Hello,

We supply arms and hands to builders of humanoid and service robots, who fit them to mock-ups and show machines. For that range we need a skeletal right hand with bare bones and visible joints, adult in size and proportion. It has no drive. People set it by hand and it stays as set. We expect to sell about 100 a year, as a middle-priced product.

It has to pose like a human hand. The fingers close into a fist, and the thumb's tip reaches each of the four fingertips, the little finger's included. With the digits straight and level, it must hold 0.5 N (about 50 g) on every fingertip at once. Nobody will readjust the joints between shows.

Visitors will also push joints to the end of their travel. Allow for 15 N at any one fingertip, in the directions in which the joints move.

The hand should weigh no more than 150 g, because some of the arms have weak wrists. It travels in a relaxed open pose, in a case that measures 210 x 150 x 90 mm inside.

Our forearm ends in a flat plate, larger than the wrist, with two M4 screws 14 mm apart on a line across the hand. They stand 6 mm out of the plate. The hand must sit directly on the plate, and all its joints must still move.

It is used indoors, dry and at room temperature. We want a satin silver look all over. If a bone breaks, our workshop should be able to replace that bone alone.

Please propose a design.

Kind regards

## Design

**What the poses and pushes ask for**

An adult middle finger measures about 100 mm from knuckle to tip. I use 50, 31 and 20.5 mm for its three bones, so 0.5 N at the tip asks 0.5 x 101.5 = 51 N mm of the base knuckle, or 56 with the finger's own weight. The straight thumb's tip stands 110 mm from its root pivot, which must hold 55 N mm, or about 66 with its weight. A push of 15 N gives 15 x 101.5 = 1,520 N mm at a base knuckle. Friction cannot carry that, so every joint needs solid stops.

**1. Seventeen hinges, one of them across the palm**

Each finger has three parallel hinges that travel 90, 100 and 80 degrees, which closes a fist. The thumb has three hinges and a swivel at its root that turns it 70 degrees in front of the palm.

A rigid palm would be simpler, but then the thumb alone must reach the little finger, and its swivel already works at the end of its travel there. So I split the palm, and the half with the ring and little fingers cups 18 degrees. The ring knuckle stands about 69 mm from the fold's axis and moves 69 x sin 18 = 21 mm toward the palm.

The fold's axis could run along the split. A curled ring finger stands about 47 mm in front of such an axis and only 3 mm from the middle finger, so they would collide after 3/47 rad, about 4 degrees. I run the axis across the hand instead, 10 degrees down to the outer side.

**2. Holding a pose without resetting**

The usual answer is a screw that squeezes the fork onto the tongue. About 36 N would do, but a nylon cheek 5.5 mm thick gives that force at a deflection of only some 0.03 mm. A little wear or creep would empty it.

I put a coil spring in a blind hole behind each fork. It presses an aluminium pad on the rim of the tongue's eye, and so the eye on its pin. Both faces brake. The base knuckle's spring has 18.6 N/mm, so 0.1 mm of wear costs 1.9 N of 37 N.

With friction of 0.3, torque is force x 0.3 x (eye radius + pin radius):

| Joint | Working | Holds, N mm | Needs, N mm |
|---|---|---|---|
| Finger base | 37 x 0.3 x (7.5 + 3.5) | 122 | 56 |
| Finger middle | 19 x 0.3 x (6.2 + 3) | 52 | 27 |
| Finger end | 12 x 0.3 x (4.2 + 2) | 22 | 10 |
| Thumb, first hinge | 37 x 0.3 x (6.8 + 4.25) | 123 | 53 |
| Thumb swivel | 60 x 0.3 x (6 + 3) | 162 | 66 |

The fold carries two fingers and needs 190 N mm. Two 60 N pads at 9 and 7 mm radius give 60 x 0.3 x 16 = 288 N mm. The washer that takes their thrust brings the total to about 430.

**3. Stops inside the knuckles**

When a finger is straight, the tongue's square tail lands on a shelf in the fork. The slot's floor stands 0.5 mm clear of the tail's end, so the shelf alone sets the angle. At the base knuckle the tail ends 9.7 mm behind the axis and takes at least 1,520/9.7 = 157 N. In flexion, a heel on the tongue meets a ledge that is tied into both cheeks. The base knuckle's heel has a lever arm of at most 5 mm, so it takes at least 1,520/5 = 304 N.

**4. Bones in printed nylon**

There are 18 bone pieces in 15 shapes. At 100 hands a year, 15 injection moulds would never pay. Milled aluminium is 2.7 times as dense as nylon, and would take roughly 90 g of bones to about 240 g, past the limit. Filament printing needs supports on the curved bones and is weak between layers. Powder-printed PA12 has neither trouble.

It also lets the metacarpals grow out of the palm halves without joints, but replacing one alone rules that out for release. The middle and ring fingers share their three bones. Printed holes are no bearings, so bores are printed 0.4 mm small and reamed.

**5. Pins that press in one cheek only**

Each knuckle turns on a 6061-T6 aluminium pin, 4 to 8.5 mm across. Its seat is 0.04 mm over nominal and grips the near cheek. The shank is 0.05 mm under and slides through the tongue and far cheek. Nothing squeezes the fork, and the pin can be pushed back out. The anodised surface matches the silver bones and is the brake's second face.

**6. Joining the palm halves**

A two-armed key on the inner half lies in a pocket of the outer half, and the upper arm is the stop. A hollow 6 mm pin is pressed into the key. An M3 x 30 screw runs through it into a threaded insert and holds a 9 mm washer on the pin's end. One screw thus releases the outer half.

**7. The wrist seat**

A seat across both halves would lock the fold, so it lies on the inner half only: 21 x 11 mm, with two M4 inserts 14 mm apart in holes 7 mm deep. Nothing stands below its plane. A 15 N push on a straight middle finger pries about the seat's edge, 5.5 mm from the screws: 15 x 192/5.5/2, about 260 N on each insert.

**Making**

- Bones and palm halves: powder-printed PA12, dyed silver-grey, holes reamed and drilled in a jig, then painted satin silver with holes, slots and eye rims masked.
- Pins and pads: turned from 6061-T6 bar and anodised.
- Springs: music wire in four sizes, with closed ends.
- Bought: M3 screw and large washer, one M3 and two M4 heat-set inserts.
- Cables: none, since nothing is powered.

**Assembly and service**

1. Melt the M4 inserts into the inner palm.
2. Hold each fork mouth up, drop in spring and pad, push the tongue home and press the pin flush with the far cheek backed.
3. Build each finger from tip to root, then pin it to its palm half while the halves are apart. Neighbouring knuckles block the press later.
4. Fit the M3 insert and fold pin. Load the outer half's two brakes, slide it on and draw it in with the screw.
5. Build the thumb on its bracket, load the swivel's brake and press in the swivel pin.
6. To replace a bone, push its pin back from the plain end. The swivel pin has an M3 thread to pull it by.

**Check against the brief**

- Adult size: met, about 192 mm from wrist to straight middle fingertip; adult hands run from about 165 to 205 mm.
- Fist: met, with 90, 100 and 80 degrees of travel.
- Thumb to all fingertips: met on the layout. In the model's poses for index and little finger, the tips' end points come within 3 mm, less than the tips are thick. Bent 70, 50 and 30 degrees, the middle and ring tips stand 82 and 83 mm from the thumb's first hinge, which reaches 95 mm. The little finger needs the palm cupped.
- 0.5 N on every tip: to be tested. By calculation the weakest joint holds 1.9 times its load, but the friction of 0.3 is a handbook value.
- No readjusting: to be tested. The springs follow wear, but how fast the nylon wears is not known.
- 15 N against the stops: to be tested. I estimate about 32 MPa in the worst tail, against about 48 MPa for the nylon. The heels take about twice the tail's force, and the fold's key at least 15 x 170/8.7 = 293 N. The stresses in heels, ledges, key and swivel neck must be worked out before release. The pull on the wrist inserts needs a test too.
- 150 g: met, at an estimated 120 g.
- Case: met, 185 x 135 x 76 mm in the relaxed pose, inside 210 x 150 x 90 mm.
- Forearm plate: met, as the 7 mm holes take the 6 mm of screw. The palm still folds.
- Satin silver: met on the bones' outer faces and the pins' ends, but not all over. The masked slots and eye rims would show bare nylon, so the bones are dyed silver-grey before painting. The dye has no metallic sheen, and the friction test needs dyed eye rims. The fold's screw and washer stay bare stainless steel, which is silver as bought and sunk in its hole. Would grey without a metallic sheen suit you inside the joints?
- One bone replaceable: met for the twelve finger bones and the thumb's; missed for the fingers' four metacarpals, where a break costs the whole palm half. Before release, each of the four must become a piece of its own, screwed to the carpal block. The index one stands right over the swivel pin and the ring one over a fold brake, so room for their screws has still to be found; whether the joint stands the 15 N push has to be worked out, and it adds to the 120 g. The model doesn't have this change yet: its four metacarpals are still one piece with the palm halves.
- 100 a year at a middle price: the processes suit the volume; not costed.

Still open: the fingers do not spread sideways, as a human hand's do. Do your poses need it? If so, each finger's base needs a second hinge.

Trade-offs I accept: the base pins of the middle and ring fingers come out only after the outer half is off. All four fingers' base pins need a lever and a slug, because the next knuckle is close.

design.py (build123d, millimetres) builds the pieces and their assembly, and ends with product, the parts list, where each made piece names the folder of its shop programs. Its other words: bodies: what moves as one, the first standing still; joins: how the copies of a body hold; joints: a tree, each at 0 in the pose drawn; holds_by: the pair that keeps a setting, or hand, or load; stops: copies that meet at the end of a range; springs: their two ends; order: each copy with the way it comes from, and how far; show: about six seconds of the product at work; stands: false if it is held, hung or bolted down; mounted: what a wall, door or bench holds; carries: the load of its use; yearly: how many are made in a year; spec: the ratings, loads, sizes and flows of such a product; drives: what moves each axis; tools: tool points with their payload.

FILE: design.py
"""Skeletal poseable right hand: printed nylon bones on turned pins, held in any pose by friction pads that steel coil springs press on the hinges."""

import math
from collections import namedtuple
from functools import cache

from build123d import *


# ---- Friction brakes --------------------------------------------------------------------------------------------------
# Behind each fork a steel coil spring in a blind hole presses an aluminium pad on the rim of the tongue's eye
# The spring follows wear, creep and print scatter: 0.1 mm costs 5 to 7 % of its force, and nothing is set or reset.
# With friction of 0.3 on the rim and in the bore, in N m held against N m asked by straight, level digits with 0.5 N on each tip:
#   37 N    finger MCP 0.12 / 0.056, little MCP 0.11 / 0.044, thumb CMC 0.12 / 0.053
#   19 N    finger PIP 0.052 / 0.027, little PIP 0.046 / 0.022, thumb MCP 0.067 / 0.026
#   12 N    finger DIP 0.022 / 0.01, thumb IP 0.036 / 0.01
#   60 N    thumb swivel 0.16 / 0.066; palm fold, with two, 0.43 / 0.19
# wire, outer, coils, free, fitted: the spring, with its active coils and closed ends; pad: its length; hole: drilled for both
Brake = namedtuple("Brake", "wire outer coils free fitted pad hole")
BRAKE = Brake(0.7, 3.5, 6, 9, 7, 3.2, 3.7)
SMALL_BRAKE = Brake(0.5, 2.5, 8, 8, 6.1, 3, 2.7)
END_BRAKE = Brake(0.4, 2, 8, 6.5, 5, 2.8, 2.2)
PALM_BRAKE = Brake(0.9, 4.5, 5, 10, 7.9, 4, 4.7)
PAD_PLAY, PAD_EDGE, PAD_NOSE = 0.1, 0.4, 0.2  # in its hole and in its spring; the bevel round its face, across and along
PAD_SPIGOT = 1  # it leads the pad in, and centres the spring
BRAKE_WALL, BRAKE_RUN_OUT = 1.1, 8  # the least wall on the palm side of a knuckle's brake, and the length over which it sinks into the bone
SHELF_WALL = 1  # over the hole's crown, where the tail lands; the solid on each side carries it

# ---- Knuckles -----------------------------------------------------------------------------------------------------
# A bone's z runs toward the fingertip, y toward the palm, and x along its hinge.
# radius, width, edge: the cheeks; tongue: its thickness; tail: from the axis to its square end; pin: diameter.
# eye: the tongue's radius; heel: the flat that stops flexion; travel: degrees to that stop; opening: degrees that the slot is open
# round the palm side, where a shorter travel moves the heel to meet the ledge; slant: of the brake's hole toward the back,
# so that it stays inside the arched bone. The shelf that stops the tail lies on that hole's wall
Knuckle = namedtuple("Knuckle", "radius width edge tongue eye tail pin heel travel opening brake slant")
MCP = Knuckle(8.3, 17, 2.2, 5.5, 7.5, 9.7, 7, 5, 90, 90, BRAKE, 3)
PIP = Knuckle(7, 16.5, 2, 5.5, 6.2, 8.2, 6, 4.2, 100, 100, SMALL_BRAKE, 7)
DIP = Knuckle(5, 14, 1.5, 5, 4.2, 5.3, 4, 3.5, 80, 100, END_BRAKE, 6)
SMALL_MCP = Knuckle(7.3, 15, 2, 5.2, 6.6, 8.7, 7, 4.7, 90, 90, BRAKE, 2)
SMALL_PIP = Knuckle(6.2, 14.5, 1.8, 5, 5.6, 7.3, 5, 3.9, 100, 100, SMALL_BRAKE, 7)
SMALL_DIP = Knuckle(4.6, 12.5, 1.4, 4.6, 4, 5.1, 4, 3.2, 80, 100, END_BRAKE, 6)
THUMB_CMC = Knuckle(9, 17, 2.2, 5.5, 6.8, 8.8, 8.5, 5.4, 60, 70, BRAKE, 0)
THUMB_MCP = THUMB_CMC._replace(radius=8.7, eye=7.5, tail=9, heel=4.6, opening=100, brake=SMALL_BRAKE, slant=7)
THUMB_IP = SMALL_MCP._replace(tail=7.7, heel=3.8, travel=80, opening=100, brake=END_BRAKE, slant=6)

GAP = 0.5  # between a shoulder and its cheek, and between a tail's end and the floor of its slot
SIDE_GAP = 0.2  # between a tongue and each cheek
BLEND = 5  # where a bone runs into its cheeks
EYE_GAP = 0.4  # round the eye
HEEL_RUN, LEDGE_RUN = 1.5, 1.9  # heel and ledge run out into their bones so many cheek radii from the axis
LEDGE_OVER, LEDGE_LAND, LEDGE_TIE = 0.7, 0.9, 1  # a ledge passes the heel, ends blunt, and reaches into each cheek by so much
LEAD = 0.3  # lead-in chamfer of the bores
FORK_LEAD, FORK_LEAD_ARC = 0.5, 45  # on a fork's inner rims, so many degrees each way; it eases the tongue in
BORE_STOCK, UNDERSIZE = 0.4, 0.02  # bores are printed 0.4 under size for drill and reamer, and drawn only 0.02 under

# ---- Pins -----------------------------------------------------------------------------------------------------------
GROOVE, GROOVE_DEPTH = 0.5, 0.8  # the ring that is left open round each end of a pin
# Cheeks and tongue are reamed H7 to the pin's nominal size. Its shank slides in by hand; only its seat, in the near cheek, is pressed.
PIN_PRESS, PIN_PLAY = 0.04, 0.05  # the seat over nominal, the shank under it
PIN_LEAD, PIN_TAPER, PIN_STEP = 0.25, 0.5, 0.3  # each end's lead-in, across and along, and the ramp from shank to seat
KNURL_FROM, KNURL_LENGTH = 1.2, 2  # a straight knurl on the seat keeps the pin from turning; its crests, 0.1 proud, are not drawn
PULLER, PULLER_PITCH, PULLER_DRILL, PULLER_DEPTH, PULLER_RUN_OUT = 3, 0.5, 2.5, 6, 2  # ISO 261 M3, to draw the swivel pin
DRILL_POINT = 118

# ---- Bones --------------------------------------------------------------------------------------------------------
# Rows: along the bone, half width, to the back, to the palm. The last row lies on the next axis or at the tip.
# The other fingers stretch the middle finger's rows to their own length and girth.
FULLNESS, TIP_FULLNESS = 3.3, 2.3  # of a bone's section: 2 is an ellipse
METACARPAL_ROWS = [(-6, 7.2, 6.4, 7.5), (0, 7.4, 6.6, 7.3), (8, 6.5, 7.2, 5.2), (18, 5.6, 7.6, 2.8), (36, 5.2, 7.6, 1.4), (49, 6.1, 7.7, 2.8), (57, 7.5, 7.8, 5.2), (62.5, 7.7, 7.6, 6.2)]
PROXIMAL_ROWS = [(-12, 7, 5.5, 6), (-4, 8.4, 7.2, 7), (4, 8.1, 8.1, 6.5), (17, 5.4, 8.3, 1.5), (30, 5.1, 7.7, 0), (39, 6.1, 7, 2), (45.5, 7.3, 6.7, 4.4), (50, 7.4, 6.4, 5.2)]
MIDDLE_ROWS = [(-10, 6, 5.2, 5), (-3, 7.2, 6.4, 6), (3.5, 7, 6.7, 5.5), (11, 5.6, 6.6, 2.4), (18.5, 4.8, 6, 1.2), (24, 5.1, 5.3, 2), (28, 5.8, 4.8, 3.1), (31, 6, 4.5, 3.5)]
TIP_ROWS = [(-7, 5.5, 4.8, 4), (-2, 6.2, 5, 4.5), (2.5, 5.8, 4.8, 4.3), (7, 4.6, 4, 3), (12, 3.5, 3.1, 2.2), (17, 2.9, 2.5, 2.2), (21.5, 2.5, 2.2, 2.2)]
THUMB_METACARPAL_ROWS = [(-9, 7, 5.4, 6), (-4, 8.3, 7.4, 7.8), (4.5, 8.3, 8.4, 7.7), (15, 5.6, 8, 3.8), (26, 4.4, 7.9, 2.2), (34, 5.4, 7.8, 3.7), (40.5, 6.9, 7.8, 5.8), (46, 7.4, 7.7, 6.6)]
THUMB_PROXIMAL_ROWS = [(-10, 6.5, 5.5, 6), (-3, 7.6, 7.7, 7.3), (4.5, 7.2, 7.5, 6.3), (10, 6, 7.1, 4.3), (16, 5, 6.8, 2.9), (20.5, 5.1, 6.4, 3.4), (24.5, 5.8, 6.2, 4.6), (29, 6.3, 6.2, 5.4)]
THUMB_TIP_ROWS = [(-9, 6, 5.8, 5.5), (-2.5, 6.8, 6.7, 6.3), (3.5, 6.3, 6.1, 5.7), (8, 5.3, 5.3, 4.8), (12, 4.3, 4.5, 3.8), (16.5, 3.4, 3.6, 3.2), (21, 2.9, 2.8, 2.8)]
LITTLE_TAIL_ROW = (-12, 7, 6.1, 6)  # the shorter bone's tail lies as high in its fork as the others
TIP_EDGE = 1.6
SMALL = 0.88  # girth of the little finger

# A bone: its rows, length and girth, the knuckle of its tongue, and that of its fork.
Bone = namedtuple("Bone", "rows length girth root head")
LONG_PROXIMAL = Bone(PROXIMAL_ROWS, 50, 1, MCP, PIP)
LONG_MIDDLE = Bone(MIDDLE_ROWS, 31, 1, PIP, DIP)
LONG_DISTAL = Bone(TIP_ROWS, 20.5, 1, DIP, None)
INDEX_PROXIMAL = LONG_PROXIMAL._replace(length=44.5)
INDEX_MIDDLE = LONG_MIDDLE._replace(length=28)
INDEX_DISTAL = LONG_DISTAL._replace(length=19)
LITTLE_PROXIMAL = Bone([LITTLE_TAIL_ROW, *PROXIMAL_ROWS[1:]], 39.5, SMALL, SMALL_MCP, SMALL_PIP)
LITTLE_MIDDLE = Bone(MIDDLE_ROWS, 24.5, SMALL, SMALL_PIP, SMALL_DIP)
LITTLE_DISTAL = Bone(TIP_ROWS, 17, SMALL, SMALL_DIP, None)
THUMB_METACARPAL = Bone(THUMB_METACARPAL_ROWS, 45.5, 1, THUMB_CMC, THUMB_MCP)
THUMB_PROXIMAL = Bone(THUMB_PROXIMAL_ROWS, 29, 1, THUMB_MCP, THUMB_IP)
THUMB_DISTAL = Bone(THUMB_TIP_ROWS, 20.5, 1, THUMB_IP, None)

# ---- Layout: x = 0 is the gap in the palm, z = 0 the wrist ----------------------------------------------------------
# A digit: the place of its first axis; its spread, roll and lean to the palm; the length of what carries that axis
# (metacarpal or bracket); its bones; and how far each hinge is bent as drawn.
Digit = namedtuple("Digit", "at spread roll lean carrier bones bent")
THUMB_HEADING = 42  # from the palm's normal
INDEX = Digit((-32.6, -2, 96.2), -2.6, 0, -1, 68, (INDEX_PROXIMAL, INDEX_MIDDLE, INDEX_DISTAL), (14, 12, 4))
MIDDLE = Digit((-8.3, -1.6, 91.2), 2.9, 2, -1, 62.5, (LONG_PROXIMAL, LONG_MIDDLE, LONG_DISTAL), (14.5, 14.5, 5))
RING = Digit((14.3, 0.2, 84.7), 5.8, 5, -1, 57.5, (LONG_PROXIMAL, LONG_MIDDLE, LONG_DISTAL), (15, 16, 5))
LITTLE = Digit((34.5, 4, 76.2), 11.5, 9, 1, 51.5, (LITTLE_PROXIMAL, LITTLE_MIDDLE, LITTLE_DISTAL), (14, 12.5, 3))
THUMB = Digit((-42.5, 18.5, 22), 0, 180 + THUMB_HEADING, -70, 21, (THUMB_METACARPAL, THUMB_PROXIMAL, THUMB_DISTAL), (23, 12, 4))

# The carpal block. Rows: x, back, palm, wrist
BLOCK_ROWS = [(-38, -8.2, 10, 4.6), (-19, -8.8, 9.5, 1), (0, -8.2, 9.5, 0), (16, -6.2, 10.5, 1.6), (32, -3.2, 12.5, 6)]
BLOCK_OVAL, BLOCK_FULLNESS = 36, (2.6, 3.5)  # where its sections would close; toward the wrist, toward the knuckles
BLOCK_TOP = [(-37.2, 27.3), (-5, 28.2), (31.3, 25)]  # the arc that the metacarpals stand on
BLOCK_TAPER = 7  # of the outer side, toward the wrist
BLOCK_EDGE = 1.5
PALM_GAP, GAP_EDGE = 2.2, 0.7  # between the halves, and their rounded rims
ROOT_BLEND = 0.8  # where a metacarpal stands on the block

# The thumb's bracket.
BRACKET_LENGTH, BRACKET_RISE = 20, 10
BRACKET_WIDTHS = (11, 15)  # at the knuckle, at the block
BRACKET_SHIFTS = (0, 1.5)  # of those sections, toward the back
BRACKET_LIP = 0.3  # its shoulder overlaps the block's side so far behind the swivel, and ends blunt
BRACKET_HEIGHT, BRACKET_DROP, BRACKET_EDGE = 14.5, 1, 1.5
BRACKET_BLEND = 1  # where the bar runs into its cheeks
BRACKET_WALL_WIDTH, BRACKET_WALL_HEIGHT = 10, 8.2  # behind the first ledge
BRACKET_SWING = 7.1  # from the swivel to the shoulder that faces the palm when swung in

# The thumb's swivel runs along the hand, inside the block's corner. The neck of its eye swings between two walls
SWIVEL_HEADING = 90 + THUMB_HEADING  # the way that the bracket points, from x
SWIVEL_AT = Vector(THUMB.at[:2]) - Vector(THUMB.carrier, 0).rotate(Axis.Z, SWIVEL_HEADING)
SWIVEL_IN, SWIVEL_OUT = 70, 4  # its travel: in until the thumb opposes the little finger, and out a little for print scatter
SWIVEL_FOOT, SWIVEL_LOW, SWIVEL_HIGH, SWIVEL_END = 5.5, 10.5, 21, 24.5  # heights of the pin's seat, the eye's faces and the pin's far end
SWIVEL_EYE, SWIVEL_CORNER = 6, 8.7  # radius of the eye, and of the block's corner that the bracket swings round
SWIVEL_BRAKE_HEADING, SWIVEL_ENTRY = -25, 124  # of its brake's hole, and of the way that the eye comes in against the pad
NECK_LENGTH, NECK_WIDTH, NECK_LOW = 12, 11, 12.5  # from the eye into the bracket
LUG_AT, LUG_RADIUS, LUG_EDGE = (-31, 7.5), 6, 3  # the lug that stands out under the bracket
PIVOT_PIN = 6  # of swivel and fold

# The palm's fold. As at the roots of a real hand's fourth and fifth metacarpals, its axis runs across the hand and slants down to the
# outer side: both knuckles come 20 mm toward the palm and turn in a little, and curled fingers still pass each other
FOLD_AT, FOLD_SLANT = (0, 3.3, 17.3), 10  # where it crosses the gap, and its angle to x
FOLD_CUP, FOLD_BACK = 18, 3  # its travel: toward the palm, and back a little for print scatter
# A two-armed key on the inner half lies in a pocket of the outer half, whose two brakes press on its face
KEY_FACE, KEY_HUB, KEY_WIDTH, KEY_OVER = 5.5, 4.6, 7, 2.4  # along the axis from the gap; radius round the pin; across an arm, and past its pad
# An arm: its pad's radius and angle from the wrist, and the degrees that it stays clear of its walls. The upper one, with solid behind both, is the stop.
KEY_ARMS = ((9, -15, 3), (7, -143, 0))
FOLD_SEAT, FOLD_PIN_LENGTH, FOLD_PIN_BORE = 10, 24, 3.4  # the hollow pin is pressed into the key, down onto an insert
# An ISO 4762 screw through the pin holds an ISO 7093 washer on its end, which takes the thrust of the brakes
FOLD_SCREW, FOLD_SCREW_LENGTH, FOLD_HEAD, FOLD_SOCKET = 3, 30, 5.5, 2.5
WASHER, WASHER_BORE, WASHER_THICKNESS = 9, 3.2, 0.8

# Wrist mount: a flat seat for a plate or flange, on the inner half so that the palm folds. It lies square to the mean line of the
# metacarpals, nothing stands below it, and it takes two ISO 261 M4 screws
MOUNT_AT, MOUNT_TILT, MOUNT_PITCH = (-13.5, 2.4, 0.8), 5, 14
MOUNT_LENGTH, MOUNT_WIDTH, MOUNT_CORNER, MOUNT_RISE = 21, 11, 3, 7
# The heat-set inserts are drawn at the size of their drilled holes; their knurl, 0.5 larger, melts into the wall
MOUNT_SCREW, INSERT_WALL, INSERT_LENGTH, INSERT_RELIEF = 4, 0.5, 6, 1

SIDE = Plane((0, 0, 0), x_dir=(0, 0, 1), z_dir=(-1, 0, 0))  # a bone from the side: along it, and toward the palm
MOUNT = Pos(MOUNT_AT) * Rot(0, MOUNT_TILT, 0)  # on the seat, with z into the block
INSERT_PLACES = [MOUNT * Pos(side * MOUNT_PITCH / 2, 0, 0) for side in (1, -1)]
SWIVEL = Pos(SWIVEL_AT)  # the bracket is built about it
FOLD = Pos(FOLD_AT) * Rot(0, 90 + FOLD_SLANT, 0)  # with z to the outer side, and x to the wrist
FOLD_PIN_START = KEY_FACE - FOLD_SEAT
FOLD_PIN_END = FOLD_PIN_START + FOLD_PIN_LENGTH
FOLD_SEAT_PLACE, FOLD_INSERT_PLACE = (FOLD * Pos(0, 0, z) * Rot(180, 0, 0) for z in (KEY_FACE, FOLD_PIN_START))  # with z into the block
FAR = 40  # beyond any knuckle
UP, DOWN = (Align.CENTER, Align.CENTER, Align.MIN), (Align.CENTER, Align.CENTER, Align.MAX)


# ---- Features that the bones share ----------------------------------------------------------------------------------
def polar(radius, angle):
    return Vector(radius, 0).rotate(Axis.Z, angle)


def point_length(diameter):
    return diameter / 2 / math.tan(math.radians(DRILL_POINT / 2))


def oval(half_width, low, high, fullness):
    """A full oval from low to high, as a face; fullness: below and above its middle."""
    points = []
    for step in range(24):
        way = polar(1, 90 + 15 * step)
        power = fullness[way.Y > 0]
        reach = (abs(way.X) ** power + abs(way.Y) ** power) ** (-1 / power)
        points.append(Vector(half_width * reach * way.X, (low + high) / 2 + (high - low) / 2 * reach * way.Y))
    return Face(Wire(Edge.make_spline(points, periodic=True, parameters=list(range(25)))))


def cheeks(k):
    with BuildPart() as barrel:
        Cylinder(k.radius, k.width, rotation=(0, 90, 0))
        fillet(barrel.edges().filter_by(GeomType.CIRCLE), k.edge)
    return barrel.part


def ledge(k):
    """Where the face that stops flexion touches the eye, and the way that it runs from there."""
    return polar(k.eye, 90 + k.opening), polar(1, k.opening)


def buttress(k):
    """It carries the ledge out past the heel, and ties it to both cheeks."""
    start, run = ledge(k)
    end = start + run * (k.heel + LEDGE_OVER)
    with BuildPart() as pad:
        with BuildSketch(SIDE):
            Polygon((0, 0), end, end + start.normalized() * LEDGE_LAND, (-LEDGE_RUN * k.radius, 0), align=None)
        extrude(amount=k.tongue / 2 + SIDE_GAP + LEDGE_TIE, both=True)
    return pad.part


def knuckle_brake(k):
    """Where the pad touches a tongue's eye, with z into the bone behind the fork."""
    return Rot(180 - k.slant, 0, 0) * Pos(0, 0, k.eye)


def brake_depth(brake):
    """From the pad's face to the drill's point, which the spring stands in."""
    return brake.pad + brake.fitted - point_length(brake.hole - brake.outer)


def drilled(diameter, depth):
    """A blind hole along z, with the drill's point."""
    r = (diameter - UNDERSIZE) / 2
    with BuildPart() as hole:
        with BuildSketch(Plane.XZ):
            Polygon((0, 0), (r, 0), (r, depth), (0, depth + point_length(2 * r)), align=None)
        revolve(axis=Axis.Z)
    return hole.part


def brake_hole(brake):
    return drilled(brake.hole, brake_depth(brake))


def brake_sleeve(brake):
    """The wall round a brake's hole; it shows only as a low rib on the palm side of the slimmest bones."""
    r, depth = brake.hole / 2 + BRAKE_WALL, brake_depth(brake)
    with BuildPart() as sleeve:
        with BuildSketch(Plane.XZ):
            Polygon((0, 0), (r, 0), (r, depth), (r / 2, depth + BRAKE_RUN_OUT), (0, depth + BRAKE_RUN_OUT), align=None)
        revolve(axis=Axis.Z)
    return sleeve.part


def shelf(k, behind):
    """A point of the face that the tail lands on, so far behind the axis."""
    slant = math.radians(k.slant)
    return -behind, -(k.brake.hole / 2 + SHELF_WALL) / math.cos(slant) - behind * math.tan(slant)


def skin(bone):
    """A bone's outer shape: a waisted loft that ends in a blunt tip or flows into a round knuckle."""
    stretch, fullness = bone.length / bone.rows[-1][0], FULLNESS if bone.head else TIP_FULLNESS
    with BuildPart() as body:
        loft([Pos(0, 0, z * stretch) * oval(half * bone.girth, -back * bone.girth, palm * bone.girth, (fullness, fullness)) for z, half, back, palm in bone.rows])
        if bone.head:
            with Locations((0, 0, bone.length)):
                add(cheeks(bone.head))
            fillet([e for e in body.edges().filter_by(GeomType.BSPLINE) if e.bounding_box().min.Z > bone.length - bone.head.radius - GAP], BLEND)
            with Locations((0, 0, bone.length)):
                add(buttress(bone.head))
                add(knuckle_brake(bone.head) * brake_sleeve(bone.head.brake))
        else:
            fillet(body.faces().sort_by(Axis.Z)[-1].edges(), TIP_EDGE * bone.girth)
    return body.part


def bore(diameter, length, groove=0, groove_depth=0):
    """A reamed hole along x, with a lead-in at each end, which may lie at the floor of a counterbore."""
    r, floor, mouth = (diameter - UNDERSIZE) / 2, length / 2 - groove_depth, length / 2 + SIDE_GAP / 2
    counterbore = [(mouth, diameter / 2 + groove), (floor, diameter / 2 + groove)] if groove else [(mouth, r + LEAD)]
    with BuildPart() as hole:
        with BuildSketch():
            Polygon((0, 0), (mouth, 0), *counterbore, (floor, r + LEAD), (floor - LEAD, r), (0, r), align=None)
            mirror(about=Plane.YZ)
        revolve(axis=Axis.X)
    return hole.part


def rim_leads(radius, half_slot):
    """The chamfers at the mouth of a fork, on its two inner rims."""
    with BuildPart() as leads:
        with BuildSketch(Plane.XZ.rotated((FORK_LEAD_ARC, 0, 0))):
            with Locations((0, radius)):
                Trapezoid(2 * (half_slot + 3 * FORK_LEAD), 4 * FORK_LEAD, 45, rotation=180)
        revolve(axis=Axis.X, revolution_arc=-2 * FORK_LEAD_ARC)
    return leads.part


def fork_room(k):
    """What a fork lacks: the slot, whose shelf alone stops the tail and whose ledge stops the heel, the brake's hole and the pin's bore."""
    (start, run), floor, cheek = ledge(k), k.tail + GAP, k.tongue / 2 + SIDE_GAP
    with BuildPart() as room:
        with BuildSketch(SIDE):
            Circle(k.eye + EYE_GAP)
            Polygon((-floor, -FAR), (FAR, -FAR), (FAR, FAR), start + run * FAR, start, shelf(k, 0), shelf(k, floor), align=None)
        extrude(amount=cheek, both=True)
        add(rim_leads(k.radius, cheek))
        add(knuckle_brake(k) * brake_hole(k.brake))
        add(bore(k.pin, k.width, GROOVE, GROOVE_DEPTH))
    return room.part


def shoulder_room(k):
    """What a bone's root lacks: room for both cheeks, and all but the square tail behind the axis."""
    with BuildPart() as room:
        with BuildSketch(SIDE.offset(k.tongue / 2)):
            Circle(k.radius + GAP)
            Rectangle(FAR, FAR, align=(Align.MAX, Align.CENTER))
        extrude(amount=k.width)
        mirror(about=Plane.YZ)
        with BuildSketch(SIDE):
            Polygon((-FAR, -FAR / 2), (-k.tail, -FAR / 2), shelf(k, k.tail), shelf(k, 0), (k.heel, k.eye), (k.heel, FAR / 2), (-FAR, FAR / 2), align=None)
        extrude(amount=k.tongue / 2, both=True)
    return room.part


def eye(k):
    """The round of a tongue, and its heel, which runs out into the bone."""
    corner, ahead = Vector(k.heel, k.eye), k.opening - k.travel
    corners = [corner, corner.rotate(Axis.Z, ahead)] if ahead else [corner]
    with BuildPart() as lug:
        with BuildSketch(SIDE):
            Circle(k.eye)
            Polygon((0, 0), (HEEL_RUN * k.radius, 0), *corners, polar(k.eye, 90 + ahead), align=None)
        extrude(amount=k.tongue / 2, both=True)
    return lug.part


def phalanx(bone):
    """A bone with a tongue at its root, and a fork or a blunt tip at its other end."""
    root = bone.root
    with BuildPart() as part:
        add(skin(bone))
        add(shoulder_room(root), mode=Mode.SUBTRACT)
        add(eye(root))
        add(bore(root.pin, root.tongue), mode=Mode.SUBTRACT)
        if bone.head:
            with Locations((0, 0, bone.length)):
                add(fork_room(bone.head), mode=Mode.SUBTRACT)
    return part.part


def first_axis(digit):
    return Pos(digit.at) * Rot(0, digit.spread, digit.roll) * Rot(-digit.lean, 0, 0)


def places(digit):
    """Where each of a digit's bones lies, from the palm outward."""
    place, found = first_axis(digit), []
    for bone, bent in zip(digit.bones, digit.bent):
        found.append(place * Rot(-bent, 0, 0))
        place = found[-1] * Pos(0, 0, bone.length)
    return found


# ---- Features of the palm -------------------------------------------------------------------------------------------
def metacarpal(digit):
    """A long bone of the palm with its fork, in its place on the block."""
    first = digit.bones[0]
    with BuildPart() as part:
        with Locations((0, 0, -digit.carrier)):
            add(skin(Bone(METACARPAL_ROWS, digit.carrier, first.girth, None, first.root)))
        add(fork_room(first.root), mode=Mode.SUBTRACT)
    return first_axis(digit) * part.part


@cache
def block():
    """The arched carpal block, before it is parted."""
    inner, crown, outer = map(Vector, BLOCK_TOP)
    with BuildPart() as part:
        loft([Plane.YZ.offset(x) * Pos((back + palm) / 2, 0) * oval((palm - back) / 2, wrist, BLOCK_OVAL, BLOCK_FULLNESS) for x, back, palm, wrist in BLOCK_ROWS])
        with BuildSketch(Plane.XZ):
            with BuildLine():
                ThreePointArc(inner, crown, outer)
                Polyline(outer, outer + polar(FAR, -90 - BLOCK_TAPER), inner + polar(FAR, -90), inner)
            make_face()
        extrude(amount=FAR, both=True, mode=Mode.INTERSECT)
        fillet([e for face in part.faces() if face.geom_type != GeomType.BSPLINE for e in face.edges()], BLOCK_EDGE)
    return part.part


def palm_half(side, digits):
    """What lies on one side of the gap: the block with two metacarpals blended into it, and its rim rounded."""
    bones = [metacarpal(digit) for digit in digits]
    with BuildPart() as half:
        add(block())
        add(bones)
        fillet(new_edges(block(), *bones, combined=half.part), ROOT_BLEND)
        with BuildSketch(Plane.YZ.offset(side * PALM_GAP / 2)):
            Rectangle(FAR, 2 * FAR)
        extrude(amount=-side * FAR, mode=Mode.SUBTRACT)
        fillet(half.faces().filter_by(Plane.YZ).sort_by_distance((0, 0, 0))[0].edges(), GAP_EDGE)
    return half.part


def swivel_plane(z):
    """Across the swivel at height z, with x the way that the bracket points."""
    return Plane((0, 0, z), x_dir=polar(1, SWIVEL_HEADING), z_dir=(0, 0, 1))


def swivel_middle():
    """The middle of the swivel's eye, placed like a bone's root: z the way it points, x toward the wrist."""
    return swivel_plane((SWIVEL_LOW + SWIVEL_HIGH) / 2).location * Rot(0, 90, 0)


def swivel_brake():
    """Where the pad touches the swivel's eye, with z into the block."""
    return Pos(swivel_middle().position) * Rot(0, 0, SWIVEL_BRAKE_HEADING) * Rot(0, 90, 0) * Pos(0, 0, SWIVEL_EYE)


def swivel_room():
    """What the block lacks: its corner, the slot for eye and neck, whose two walls are the stops, and the holes for brake and pin."""
    r, way_in, floor = (PIVOT_PIN - UNDERSIZE) / 2, PIVOT_PIN / 2 + GROOVE, SWIVEL_END + GAP
    inner, outer = polar(NECK_WIDTH / 2, -SWIVEL_IN - 90), polar(NECK_WIDTH / 2, SWIVEL_OUT + 90)
    with BuildPart() as room:
        with BuildSketch(swivel_plane(SWIVEL_LOW - SIDE_GAP)):
            Circle(SWIVEL_EYE + GAP)
            Polygon(inner, inner + polar(FAR / 2, -SWIVEL_IN), outer + polar(FAR / 2, SWIVEL_OUT), outer, align=None)
        extrude(amount=SWIVEL_HIGH - SWIVEL_LOW + 2 * SIDE_GAP)
        with BuildSketch(Plane.XY.offset(SWIVEL_LOW - SIDE_GAP)):
            Rectangle(FAR / 2, FAR / 2, align=(Align.MAX, Align.MIN))
            Circle(SWIVEL_CORNER, mode=Mode.SUBTRACT)
        extrude(amount=FAR / 2)
        add(swivel_brake() * brake_hole(PALM_BRAKE))
        with BuildSketch(Plane.XZ):
            Polygon((0, -GAP), (way_in, -GAP), (way_in, SWIVEL_FOOT), (r + LEAD, SWIVEL_FOOT), (r, SWIVEL_FOOT + LEAD), (r, floor),
                    (0, floor + point_length(PIVOT_PIN)), align=None)
        revolve(axis=Axis.Z)
    return room.part


def thumb_lug():
    with BuildPart() as lug:
        with Locations((*LUG_AT, SWIVEL_FOOT)):
            Cylinder(LUG_RADIUS, SWIVEL_LOW - SIDE_GAP - SWIVEL_FOOT, align=UP)
        fillet(lug.edges().sort_by(Axis.Z)[0], LUG_EDGE)
        chamfer(lug.edges().sort_by(Axis.Z)[-1], FORK_LEAD)
    return lug.part


def key_arm(radius, angles, gap):
    """One arm of the fold's key with the hub, set so that it lies under its pad at mid travel. With two angles and a gap it is the arm's pocket."""
    with BuildPart() as arm:
        with BuildSketch(Plane.XY.offset(-KEY_FACE)):
            for angle in angles:
                Rectangle(FAR, KEY_WIDTH, rotation=angle - (FOLD_CUP - FOLD_BACK) / 2, align=(Align.MIN, Align.CENTER))
            Circle(radius + KEY_OVER + gap, mode=Mode.INTERSECT)
            Circle(KEY_HUB + gap)
        extrude(amount=2 * KEY_FACE + gap)
    return arm.part


def fold_key():
    with BuildPart() as key:
        add([key_arm(radius, [angle], 0) for radius, angle, _ in KEY_ARMS])
        chamfer(key.faces().sort_by(Axis.Z)[-1].edges(), LEAD)
    return key.part


def key_pocket():
    with BuildPart() as pocket:
        add([key_arm(radius, [angle - FOLD_BACK - clear, angle + FOLD_CUP + clear], GAP) for radius, angle, clear in KEY_ARMS])
    return pocket.part


def fold_brakes():
    """Where the two pads touch the key's face, with z into the outer half."""
    return [FOLD * Pos(polar(radius, angle)) * Pos(0, 0, KEY_FACE) for radius, angle, _ in KEY_ARMS]


def fold_bore():
    """Through the outer half: the running bore with its lead-in, and the counterbore for washer and screw."""
    r, floor, way_in = (PIVOT_PIN - UNDERSIZE) / 2, KEY_FACE + GAP, WASHER / 2 + SIDE_GAP
    with BuildPart() as hole:
        with BuildSketch(Plane.XZ):
            Polygon((0, floor), (r + LEAD, floor), (r, floor + LEAD), (r, FOLD_PIN_END), (way_in, FOLD_PIN_END), (way_in, FAR), (0, FAR), align=None)
        revolve(axis=Axis.Z)
    return hole.part


def seat_hole(diameter, depth):
    """A blind hole along z with a lead-in, for an insert or a pin."""
    with BuildPart() as hole:
        add(drilled(diameter, depth))
        Cone((diameter - UNDERSIZE) / 2 + LEAD, (diameter - UNDERSIZE) / 2, LEAD, align=UP)
    return hole.part


def insert_size(thread):
    return thread + 2 * INSERT_WALL


# ---- Printed pieces -------------------------------------------------------------------------------------------------
def make_inner_palm():
    """Half of the carpal block with the index and middle metacarpals; it carries the fold's key, the swivel and the mount."""
    with BuildPart() as part:
        add(palm_half(-1, (INDEX, MIDDLE)))
        with BuildSketch(MOUNT):
            RectangleRounded(MOUNT_LENGTH, MOUNT_WIDTH, MOUNT_CORNER)
        extrude(amount=MOUNT_RISE)
        split(bisect_by=Plane(MOUNT))
        add(thumb_lug())
        add(SWIVEL * swivel_room(), mode=Mode.SUBTRACT)
        add(FOLD * fold_key())
        add(FOLD_SEAT_PLACE * seat_hole(PIVOT_PIN, FOLD_SEAT + GAP), mode=Mode.SUBTRACT)
        add(FOLD_INSERT_PLACE * drilled(insert_size(FOLD_SCREW), INSERT_LENGTH + INSERT_RELIEF), mode=Mode.SUBTRACT)
        with Locations(INSERT_PLACES):
            add(seat_hole(insert_size(MOUNT_SCREW), INSERT_LENGTH + INSERT_RELIEF), mode=Mode.SUBTRACT)
    return part.part


def make_outer_palm():
    """The other half, with the ring and little metacarpals; it cups toward the palm."""
    with BuildPart() as part:
        add(palm_half(1, (RING, LITTLE)))
        add(FOLD * key_pocket(), mode=Mode.SUBTRACT)
        add(FOLD * fold_bore(), mode=Mode.SUBTRACT)
        with Locations(fold_brakes()):
            add(brake_hole(PALM_BRAKE), mode=Mode.SUBTRACT)
    return part.part


def bracket_knuckle():
    return SWIVEL.inverse() * first_axis(THUMB)


def make_thumb_bracket():
    """A short bar from the swivel's eye to the thumb's first fork."""
    bar = Plane(bracket_knuckle() * Rot(90 - BRACKET_RISE + THUMB.lean, 0, 0))
    with BuildPart() as part:
        for back, width, shift in zip((0, BRACKET_LENGTH), BRACKET_WIDTHS, BRACKET_SHIFTS):
            with BuildSketch(bar.offset(-back)):
                with Locations((shift, -BRACKET_DROP)):
                    RectangleRounded(width, BRACKET_HEIGHT, BRACKET_EDGE)
        loft()
        bar_part, boss = part.part, bracket_knuckle() * cheeks(THUMB_CMC)
        add(boss)
        fillet(new_edges(bar_part, boss, combined=part.part), BRACKET_BLEND)
        # A wall behind the ledge stands above the heel and fills the room up to the block's corner
        with Locations(bar.location * Pos(0, 0, -THUMB_CMC.radius)):
            Box(BRACKET_WALL_WIDTH, BRACKET_WALL_HEIGHT, THUMB_CMC.radius, align=(Align.CENTER, Align.MIN, Align.CENTER))
        # The shoulders clear the block's corner, its side as drawn, and its palm face when swung in.
        with BuildSketch():
            Circle(SWIVEL_CORNER + GAP)
            with Locations(polar(BRACKET_SWING, SWIVEL_IN + 90)):
                Rectangle(FAR, FAR, rotation=SWIVEL_IN, align=(Align.MIN, Align.MAX))
            with Locations((0, -BRACKET_LIP)):
                Rectangle(FAR, FAR, align=(Align.CENTER, Align.MAX))
        extrude(amount=FAR, mode=Mode.SUBTRACT)
        with Locations((0, 0, SWIVEL_LOW)):
            Cylinder(SWIVEL_EYE, SWIVEL_HIGH - SWIVEL_LOW, align=UP)
        with BuildSketch(swivel_plane(NECK_LOW)):
            Rectangle(NECK_LENGTH, NECK_WIDTH, align=(Align.MIN, Align.CENTER))
        extrude(amount=SWIVEL_HIGH - NECK_LOW)
        chamfer([e for e in part.edges().filter_by(GeomType.CIRCLE) if math.isclose(e.radius, SWIVEL_EYE) and e.center().Z < NECK_LOW - GAP], FORK_LEAD)
        add(swivel_middle() * bore(PIVOT_PIN, SWIVEL_HIGH - SWIVEL_LOW), mode=Mode.SUBTRACT)
        add(bracket_knuckle() * fork_room(THUMB_CMC), mode=Mode.SUBTRACT)
    return part.part


def make_index_proximal():
    return phalanx(INDEX_PROXIMAL)


def make_index_middle():
    return phalanx(INDEX_MIDDLE)


def make_index_distal():
    return phalanx(INDEX_DISTAL)


def make_long_proximal():
    return phalanx(LONG_PROXIMAL)


def make_long_middle():
    return phalanx(LONG_MIDDLE)


def make_long_distal():
    return phalanx(LONG_DISTAL)


def make_little_proximal():
    return phalanx(LITTLE_PROXIMAL)


def make_little_middle():
    return phalanx(LITTLE_MIDDLE)


def make_little_distal():
    return phalanx(LITTLE_DISTAL)


def make_thumb_metacarpal():
    return phalanx(THUMB_METACARPAL)


def make_thumb_proximal():
    return phalanx(THUMB_PROXIMAL)


def make_thumb_distal():
    return phalanx(THUMB_DISTAL)


# ---- Turned pins: the origin lies on the knurled end, and the pin points to -z --------------------------------------
def seat_length(k):
    """A pin's seat ends inside the near cheek."""
    return (k.width - k.tongue) / 2 - SIDE_GAP - PIN_TAPER


SWIVEL_PIN_SEAT, FOLD_PIN_SEAT = SWIVEL_LOW - SWIVEL_FOOT - SIDE_GAP - PIN_TAPER, FOLD_SEAT - PIN_TAPER


def pin(size, length, seat):
    r, shank = (size + PIN_PRESS) / 2, (size - PIN_PLAY) / 2
    with BuildPart() as part:
        with BuildSketch(Plane.XZ):
            Polygon((0, 0), (0, -length), (shank - PIN_LEAD, -length), (shank, PIN_TAPER - length), (shank, -seat - PIN_STEP), (r, -seat),
                    (r, -PIN_TAPER), (r - PIN_LEAD, 0), align=None)
        revolve(axis=Axis.Z)
    return part.part


def knuckle_pin(k):
    """It is pushed back from its plain end, by a lever and a slug where a neighbour is in the way, until the knurl is out and can be gripped."""
    return pin(k.pin, k.width, seat_length(k))


def make_base_pin():
    return knuckle_pin(MCP)


def make_small_base_pin():
    return knuckle_pin(SMALL_MCP)


def make_middle_pin():
    return knuckle_pin(PIP)


def make_small_middle_pin():
    return knuckle_pin(SMALL_PIP)


def make_end_pin():
    return knuckle_pin(DIP)


def make_small_end_pin():
    return knuckle_pin(SMALL_DIP)


def make_thumb_pin():
    return knuckle_pin(THUMB_CMC)


def make_fold_pin():
    """Hollow, for the screw that holds the two halves together."""
    with BuildPart() as part:
        add(pin(PIVOT_PIN, FOLD_PIN_LENGTH, FOLD_PIN_SEAT))
        Hole(FOLD_PIN_BORE / 2)
    return part.part


def make_swivel_pin():
    """No punch reaches its far end, so it is drawn by a thread."""
    r, core, floor = PULLER / 2, PULLER_DRILL / 2, -PULLER_DEPTH - PULLER_RUN_OUT
    with BuildPart() as part:
        add(pin(PIVOT_PIN, SWIVEL_END - SWIVEL_FOOT, SWIVEL_PIN_SEAT))
        with BuildSketch(Plane.XZ):
            Polygon((0, 0), (0, floor - point_length(PULLER_DRILL)), (core, floor), (core, -PULLER_DEPTH), (r, -PULLER_DEPTH), (r, -LEAD), (r + LEAD, 0), align=None)
        revolve(axis=Axis.Z, mode=Mode.SUBTRACT)
    return part.part


# ---- Brakes: a pad's origin lies on its face, a spring's on the pad's shoulder, and both point to +z -------------------
def pad_sizes(brake):
    """The diameters of a pad and of its spigot."""
    return brake.hole - PAD_PLAY, brake.outer - 2 * brake.wire - PAD_PLAY


def pad(brake):
    r, spigot = (size / 2 for size in pad_sizes(brake))
    with BuildPart() as part:
        with BuildSketch(Plane.XZ):
            Polygon((0, 0), (r - PAD_EDGE, 0), (r, PAD_NOSE), (r, brake.pad), (spigot, brake.pad), (spigot, brake.pad + PAD_SPIGOT),
                    (0, brake.pad + PAD_SPIGOT), align=None)
        revolve(axis=Axis.Z)
    return part.part


def spring(brake):
    with BuildPart() as part:
        Cylinder(brake.outer / 2, brake.fitted, align=UP)
        Hole(brake.outer / 2 - brake.wire)
    return part.part


def make_friction_pad():
    return pad(BRAKE)


def make_small_friction_pad():
    return pad(SMALL_BRAKE)


def make_end_friction_pad():
    return pad(END_BRAKE)


def make_palm_friction_pad():
    return pad(PALM_BRAKE)


def make_brake_spring():
    return spring(BRAKE)


def make_small_brake_spring():
    return spring(SMALL_BRAKE)


def make_end_brake_spring():
    return spring(END_BRAKE)


def make_palm_brake_spring():
    return spring(PALM_BRAKE)


# ---- Standard parts -------------------------------------------------------------------------------------------------
def make_fold_screw():
    with BuildPart() as part:
        Cylinder(FOLD_SCREW / 2, FOLD_SCREW_LENGTH, align=DOWN)
        Cylinder(FOLD_HEAD / 2, FOLD_SCREW, align=UP)
        with BuildSketch(Plane.XY.offset(FOLD_SCREW)):
            RegularPolygon(FOLD_SOCKET / 2, 6, major_radius=False)
        extrude(amount=-FOLD_SCREW / 2, mode=Mode.SUBTRACT)
    return part.part


def make_fold_washer():
    with BuildPart() as part:
        Cylinder(WASHER / 2, WASHER_THICKNESS, align=UP)
        Hole(WASHER_BORE / 2)
    return part.part


def make_insert(thread):
    with BuildPart() as part:
        Cylinder(insert_size(thread) / 2, INSERT_LENGTH, align=DOWN)
        Hole(thread / 2)
    return part.part


# ---- The hinges, and the copies in each -----------------------------------------------------------------------------
PINS = {MCP: "Base pin", SMALL_MCP: "Small base pin", THUMB_IP: "Small base pin", PIP: "Middle pin", SMALL_PIP: "Small middle pin",
        DIP: "End pin", SMALL_DIP: "Small end pin", THUMB_CMC: "Thumb pin", THUMB_MCP: "Thumb pin"}
PADS = {BRAKE: "Friction pad", SMALL_BRAKE: "Small friction pad", END_BRAKE: "End friction pad", PALM_BRAKE: "Palm friction pad"}
SPRINGS = {BRAKE: "Brake spring", SMALL_BRAKE: "Small brake spring", END_BRAKE: "End brake spring", PALM_BRAKE: "Palm brake spring"}
# Each digit: the side (along x) that its pins go in from, its carrier, and its bones. Pins go in from a palm half's open sides.
CHAINS = {"index": (INDEX, -1, "Inner palm-1", "Index proximal-1", "Index middle-1", "Index distal-1"),
          "middle": (MIDDLE, 1, "Inner palm-1", "Long proximal-1", "Long middle-1", "Long distal-1"),
          "ring": (RING, -1, "Outer palm-1", "Long proximal-2", "Long middle-2", "Long distal-2"),
          "little": (LITTLE, 1, "Outer palm-1", "Little proximal-1", "Little middle-1", "Little distal-1"),
          "thumb": (THUMB, 1, "Thumb bracket-1", "Thumb metacarpal-1", "Thumb proximal-1", "Thumb distal-1")}
# A hinge: the fixed and the moving piece, its pin and the side that this goes in from, and its brakes, which lie in the "holder".
Hinge = namedtuple("Hinge", "name place range fork tongue pin side holder brakes")
Fitted = namedtuple("Fitted", "place brake pad spring")
COPIES = {}  # small piece: the place of each copy


def put(piece, place):
    COPIES.setdefault(piece, []).append(place)
    return f"{piece}-{len(COPIES[piece])}"


def on_side(place, side, out):
    """On a hinge's axis, so far out to one side, with z pointing outward."""
    return place * Pos(side * out, 0, 0) * Rot(0, 90 * side, 0)


def braked(place, brake):
    """A brake's pad and its spring, from where the pad touches."""
    return Fitted(place, brake, put(PADS[brake], place), put(SPRINGS[brake], place * Pos(0, 0, brake.pad)))


KNUCKLES = {}
for digit_name, (digit, side, *chain) in CHAINS.items():
    joint_names = ("CMC", "MCP", "IP") if digit is THUMB else ("MCP", "PIP", "DIP")
    KNUCKLES[digit_name] = [
        Hinge(f"{digit_name} {joint}", place, [-bent, bone.root.travel - bent], fork, tongue, put(PINS[bone.root], on_side(place, side, bone.root.width / 2)),
              side, fork, [braked(place * Rot(bent, 0, 0) * knuckle_brake(bone.root), bone.root.brake)])
        for joint, place, bone, bent, fork, tongue in zip(joint_names, places(digit), digit.bones, digit.bent, chain, chain[1:])]
PALM_FOLD = Hinge("palm fold", FOLD * Pos(0, 0, (KEY_FACE + GAP + FOLD_PIN_END) / 2) * Rot(0, -90, 0), [-FOLD_BACK, FOLD_CUP], "Inner palm-1", "Outer palm-1",
                  put("Fold pin", FOLD_INSERT_PLACE), 1, "Outer palm-1", [braked(place, PALM_BRAKE) for place in fold_brakes()])
THUMB_SWIVEL = Hinge("thumb swivel", SWIVEL * swivel_middle(), [-SWIVEL_IN, SWIVEL_OUT], "Inner palm-1", "Thumb bracket-1",
                     put("Swivel pin", SWIVEL * Pos(0, 0, SWIVEL_FOOT) * Rot(180, 0, 0)), 1, "Inner palm-1", [braked(SWIVEL * swivel_brake(), PALM_BRAKE)])
HINGES = [PALM_FOLD, THUMB_SWIVEL, *(h for digit_hinges in KNUCKLES.values() for h in digit_hinges)]
INSERTS = [put("Insert", place * Rot(180, 0, 0)) for place in INSERT_PLACES]


def copies(piece, shape):
    return [place * shape for place in COPIES[piece]]

if __name__ == "__main__":
    index, middle, ring, little, thumb = map(places, (INDEX, MIDDLE, RING, LITTLE, THUMB))
    long_proximal, long_middle, long_distal = make_long_proximal(), make_long_middle(), make_long_distal()
    assembly = Compound(children=[
        Location() * make_inner_palm(),  # Inner palm-1
        Location() * make_outer_palm(),  # Outer palm-1
        index[0] * make_index_proximal(),  # Index proximal-1
        index[1] * make_index_middle(),  # Index middle-1
        index[2] * make_index_distal(),  # Index distal-1
        middle[0] * long_proximal,  # Long proximal-1
        middle[1] * long_middle,  # Long middle-1
        middle[2] * long_distal,  # Long distal-1
        ring[0] * long_proximal,  # Long proximal-2
        ring[1] * long_middle,  # Long middle-2
        ring[2] * long_distal,  # Long distal-2
        little[0] * make_little_proximal(),  # Little proximal-1
        little[1] * make_little_middle(),  # Little middle-1
        little[2] * make_little_distal(),  # Little distal-1
        SWIVEL * make_thumb_bracket(),  # Thumb bracket-1
        thumb[0] * make_thumb_metacarpal(),  # Thumb metacarpal-1
        thumb[1] * make_thumb_proximal(),  # Thumb proximal-1
        thumb[2] * make_thumb_distal(),  # Thumb distal-1
        *copies("Base pin", make_base_pin()),  # Base pin
        *copies("Small base pin", make_small_base_pin()),  # Small base pin
        *copies("Middle pin", make_middle_pin()),  # Middle pin
        *copies("Small middle pin", make_small_middle_pin()),  # Small middle pin
        *copies("End pin", make_end_pin()),  # End pin
        *copies("Small end pin", make_small_end_pin()),  # Small end pin
        *copies("Thumb pin", make_thumb_pin()),  # Thumb pin
        *copies("Fold pin", make_fold_pin()),  # Fold pin
        *copies("Swivel pin", make_swivel_pin()),  # Swivel pin
        *copies("Friction pad", make_friction_pad()),  # Friction pad
        *copies("Small friction pad", make_small_friction_pad()),  # Small friction pad
        *copies("End friction pad", make_end_friction_pad()),  # End friction pad
        *copies("Palm friction pad", make_palm_friction_pad()),  # Palm friction pad
        *copies("Brake spring", make_brake_spring()),  # Brake spring
        *copies("Small brake spring", make_small_brake_spring()),  # Small brake spring
        *copies("End brake spring", make_end_brake_spring()),  # End brake spring
        *copies("Palm brake spring", make_palm_brake_spring()),  # Palm brake spring
        *copies("Insert", make_insert(MOUNT_SCREW)),  # Insert
        FOLD * Pos(0, 0, FOLD_PIN_START) * make_insert(FOLD_SCREW),  # Fold insert-1
        FOLD * Pos(0, 0, FOLD_PIN_END) * make_fold_washer(),  # Fold washer-1
        FOLD * Pos(0, 0, FOLD_PIN_END + WASHER_THICKNESS) * make_fold_screw(),  # Fold screw-1
    ])


# ---- The product ----------------------------------------------------------------------------------------------------
def way(place, x=0, y=0, z=0):
    """A direction of a bone, in the hand's frame."""
    return list((place * Pos(x, y, z)).position - place.position)


def body(copy):
    return copy.lower().replace("-1", "").replace("-", " ")


def loaded(h):
    """Spring and pad are dropped into each hole, with its mouth upward."""
    return [{"put": [copy], "from": way(fitted.place, z=-1), "travel": 30} for fitted in h.brakes for copy in (fitted.spring, fitted.pad)]


def pinned(h):
    """The eye is held home against its pad; the pin's lead-in centres it, and the seat is pressed flush with the far cheek backed."""
    return {"put": [h.pin], "from": way(h.place, x=h.side), "travel": 28}


def digit_steps(name):
    """A digit is built aside from its tip to its root, and then pinned to its carrier."""
    steps = []
    for h in reversed(KNUCKLES[name]):
        aside = [{"group": h.name, "steps": [{"put": [h.tongue]}, *steps]}] if steps else []
        steps = [*loaded(h), *aside, {"put": ["@" + h.name if aside else h.tongue], "from": way(h.place, z=1), "travel": 25}, pinned(h)]
    return steps


def fold_steps(h):
    """The outer half slides onto the pressed pin; the screw draws it in against its brakes, until the washer seats on the pin."""
    outward = {"from": way(FOLD, z=1), "travel": 45}
    return [{"put": ["Fold insert-1"], **outward}, {"put": [h.pin], **outward},
            {"group": h.name, "steps": [{"put": [h.tongue]}, *digit_steps("ring"), *digit_steps("little"), *loaded(h)]},
            *({"put": [copy], **outward} for copy in ("@" + h.name, "Fold washer-1", "Fold screw-1"))]


def swivel_steps(h):
    return [*loaded(h), {"group": h.name, "steps": [{"put": [h.tongue]}, *digit_steps("thumb")]},
            {"put": ["@" + h.name], "from": list(polar(1, SWIVEL_ENTRY)), "travel": 30}, pinned(h)]


def fingers(mcp, pip, dip, names=("index", "middle", "ring", "little")):
    return {h.name: angle for name in names for h, angle in zip(KNUCKLES[name], (mcp, pip, dip))}


def seats(h, fitted):
    """A spring's two ends: on the floor of its hole, and on its pad."""
    floor, shoulder = ([body(h.holder), list((fitted.place * Pos(0, 0, fitted.brake.pad + z)).position)] for z in (fitted.brake.fitted, 0))
    return {"copy": fitted.spring, "from": shoulder, "to": floor}


PRINTED = ["Inner palm", "Outer palm", "Thumb bracket", "Thumb metacarpal", "Thumb proximal", "Thumb distal",
           *(f"{finger} {bone}" for finger in ("Index", "Long", "Little") for bone in ("proximal", "middle", "distal"))]
TURNED = ["Fold pin", "Swivel pin", *sorted(set(PINS.values())), *PADS.values()]
BODIES = {"inner palm": ["Inner palm-1", *INSERTS, "Fold insert-1", "Fold washer-1", "Fold screw-1"], **{body(h.tongue): [h.tongue] for h in HINGES}}
for h in HINGES:
    BODIES[body(h.fork)].append(h.pin)
    BODIES[body(h.holder)] += [copy for fitted in h.brakes for copy in (fitted.pad, fitted.spring)]
REST = {h.name: 0 for h in HINGES}
TIP_LOAD = 0.5

product = {
    "name": "Poseable skeletal right hand",
    "yearly": 100,
    "pieces": {
        **{name: {"folder": name.lower().replace(" ", "_"), "material": "PA12", "finish": "#a4abb8 metallic paint"} for name in PRINTED},
        **{name: {"folder": name.lower().replace(" ", "_"), "material": "aluminium 6061-T6", "finish": "#a4abb8 anodised aluminium"} for name in TURNED},
        **{name: {"folder": name.lower().replace(" ", "_"), "material": "spring steel", "finish": "steel"} for name in SPRINGS.values()},
        "Insert": {"bought": f"INSERT M{MOUNT_SCREW}x{INSERT_LENGTH}"},
        "Fold insert": {"bought": f"INSERT M{FOLD_SCREW}x{INSERT_LENGTH}"},
        "Fold washer": {"bought": f"large washer M{FOLD_SCREW}, ISO 7093", "material": "stainless steel 304", "finish": "stainless steel"},
        "Fold screw": {"bought": f"ISO4762 M{FOLD_SCREW}x{FOLD_SCREW_LENGTH}", "finish": "stainless steel"},
    },
    "bodies": BODIES,
    "joins": [*([h.pin, h.fork, "press"] for h in HINGES),
              *([insert, "Inner palm-1", "press"] for insert in (*INSERTS, "Fold insert-1"))],  # the inserts are melted in, not pressed cold
    # The hand is passive: it has no motors, cables or boards, and each hinge is set by hand.
    "drives": [],
    "joints": [{"name": h.name, "type": "hinge", "on": body(h.fork), "moves": body(h.tongue), "at": list(h.place.position), "axis": way(h.place, x=-1),
                "range": h.range, "holds_by": [h.brakes[0].pad, h.fork if h.holder == h.tongue else h.tongue]} for h in HINGES],
    "springs": [seats(h, fitted) for h in HINGES for fitted in h.brakes],
    "stops": [{"joint": h.name, "at": end, "between": [h.tongue, h.fork]} for h in HINGES for end in h.range],
    "tools": [{"on": "Index distal-1", "at": list((places(INDEX)[2] * Pos(0, 0, INDEX_DISTAL.length)).position), "payload_kg": 0.05}],
    "order": [{"put": ["Inner palm-1"]}, {"put": INSERTS, "from": way(MOUNT, z=-1), "travel": 14}, *digit_steps("index"), *digit_steps("middle"),
              *fold_steps(PALM_FOLD), *swivel_steps(THUMB_SWIVEL)],
    "show": [
        {"move": {h.name: h.range[0] for h in HINGES if h is not THUMB_SWIVEL}, "seconds": 0.7},
        {"move": {**fingers(70, 80, 60), **fingers(0, 25, 45, ("thumb",)), "palm fold": FOLD_CUP}, "seconds": 1.3},
        {"move": REST, "seconds": 0.9},
        {"move": {**fingers(41, 40, 23, ("index",)), **fingers(3, 3, 9, ("thumb",)), "thumb swivel": -39}, "seconds": 1.1},
        {"move": {**REST, **fingers(42.5, 24, 15, ("little",)), **fingers(-23, -7, 10, ("thumb",)), "thumb swivel": -SWIVEL_IN, "palm fold": FOLD_CUP}, "seconds": 1.3},
        {"move": REST, "seconds": 1},
    ],
    "stands": False,
    "mounted": ["Inner palm-1"],  # held in the hand, or screwed by its wrist seat to the user's stand or forearm
    "carries": [  # what each fingertip holds by friction; the thumb is also loaded sideways, against its swivel
        *({"on": [tip.tongue], "newtons": TIP_LOAD, "way": way(tip.place, y=-1)} for *_, tip in KNUCKLES.values()),
        {"on": ["Thumb distal-1"], "newtons": TIP_LOAD, "way": way(KNUCKLES["thumb"][-1].place, x=1)}],
    "spec": {"grams": 120, "size": [135, 76, 185], "mates": [[insert, f"M{MOUNT_SCREW}"] for insert in INSERTS]},
}
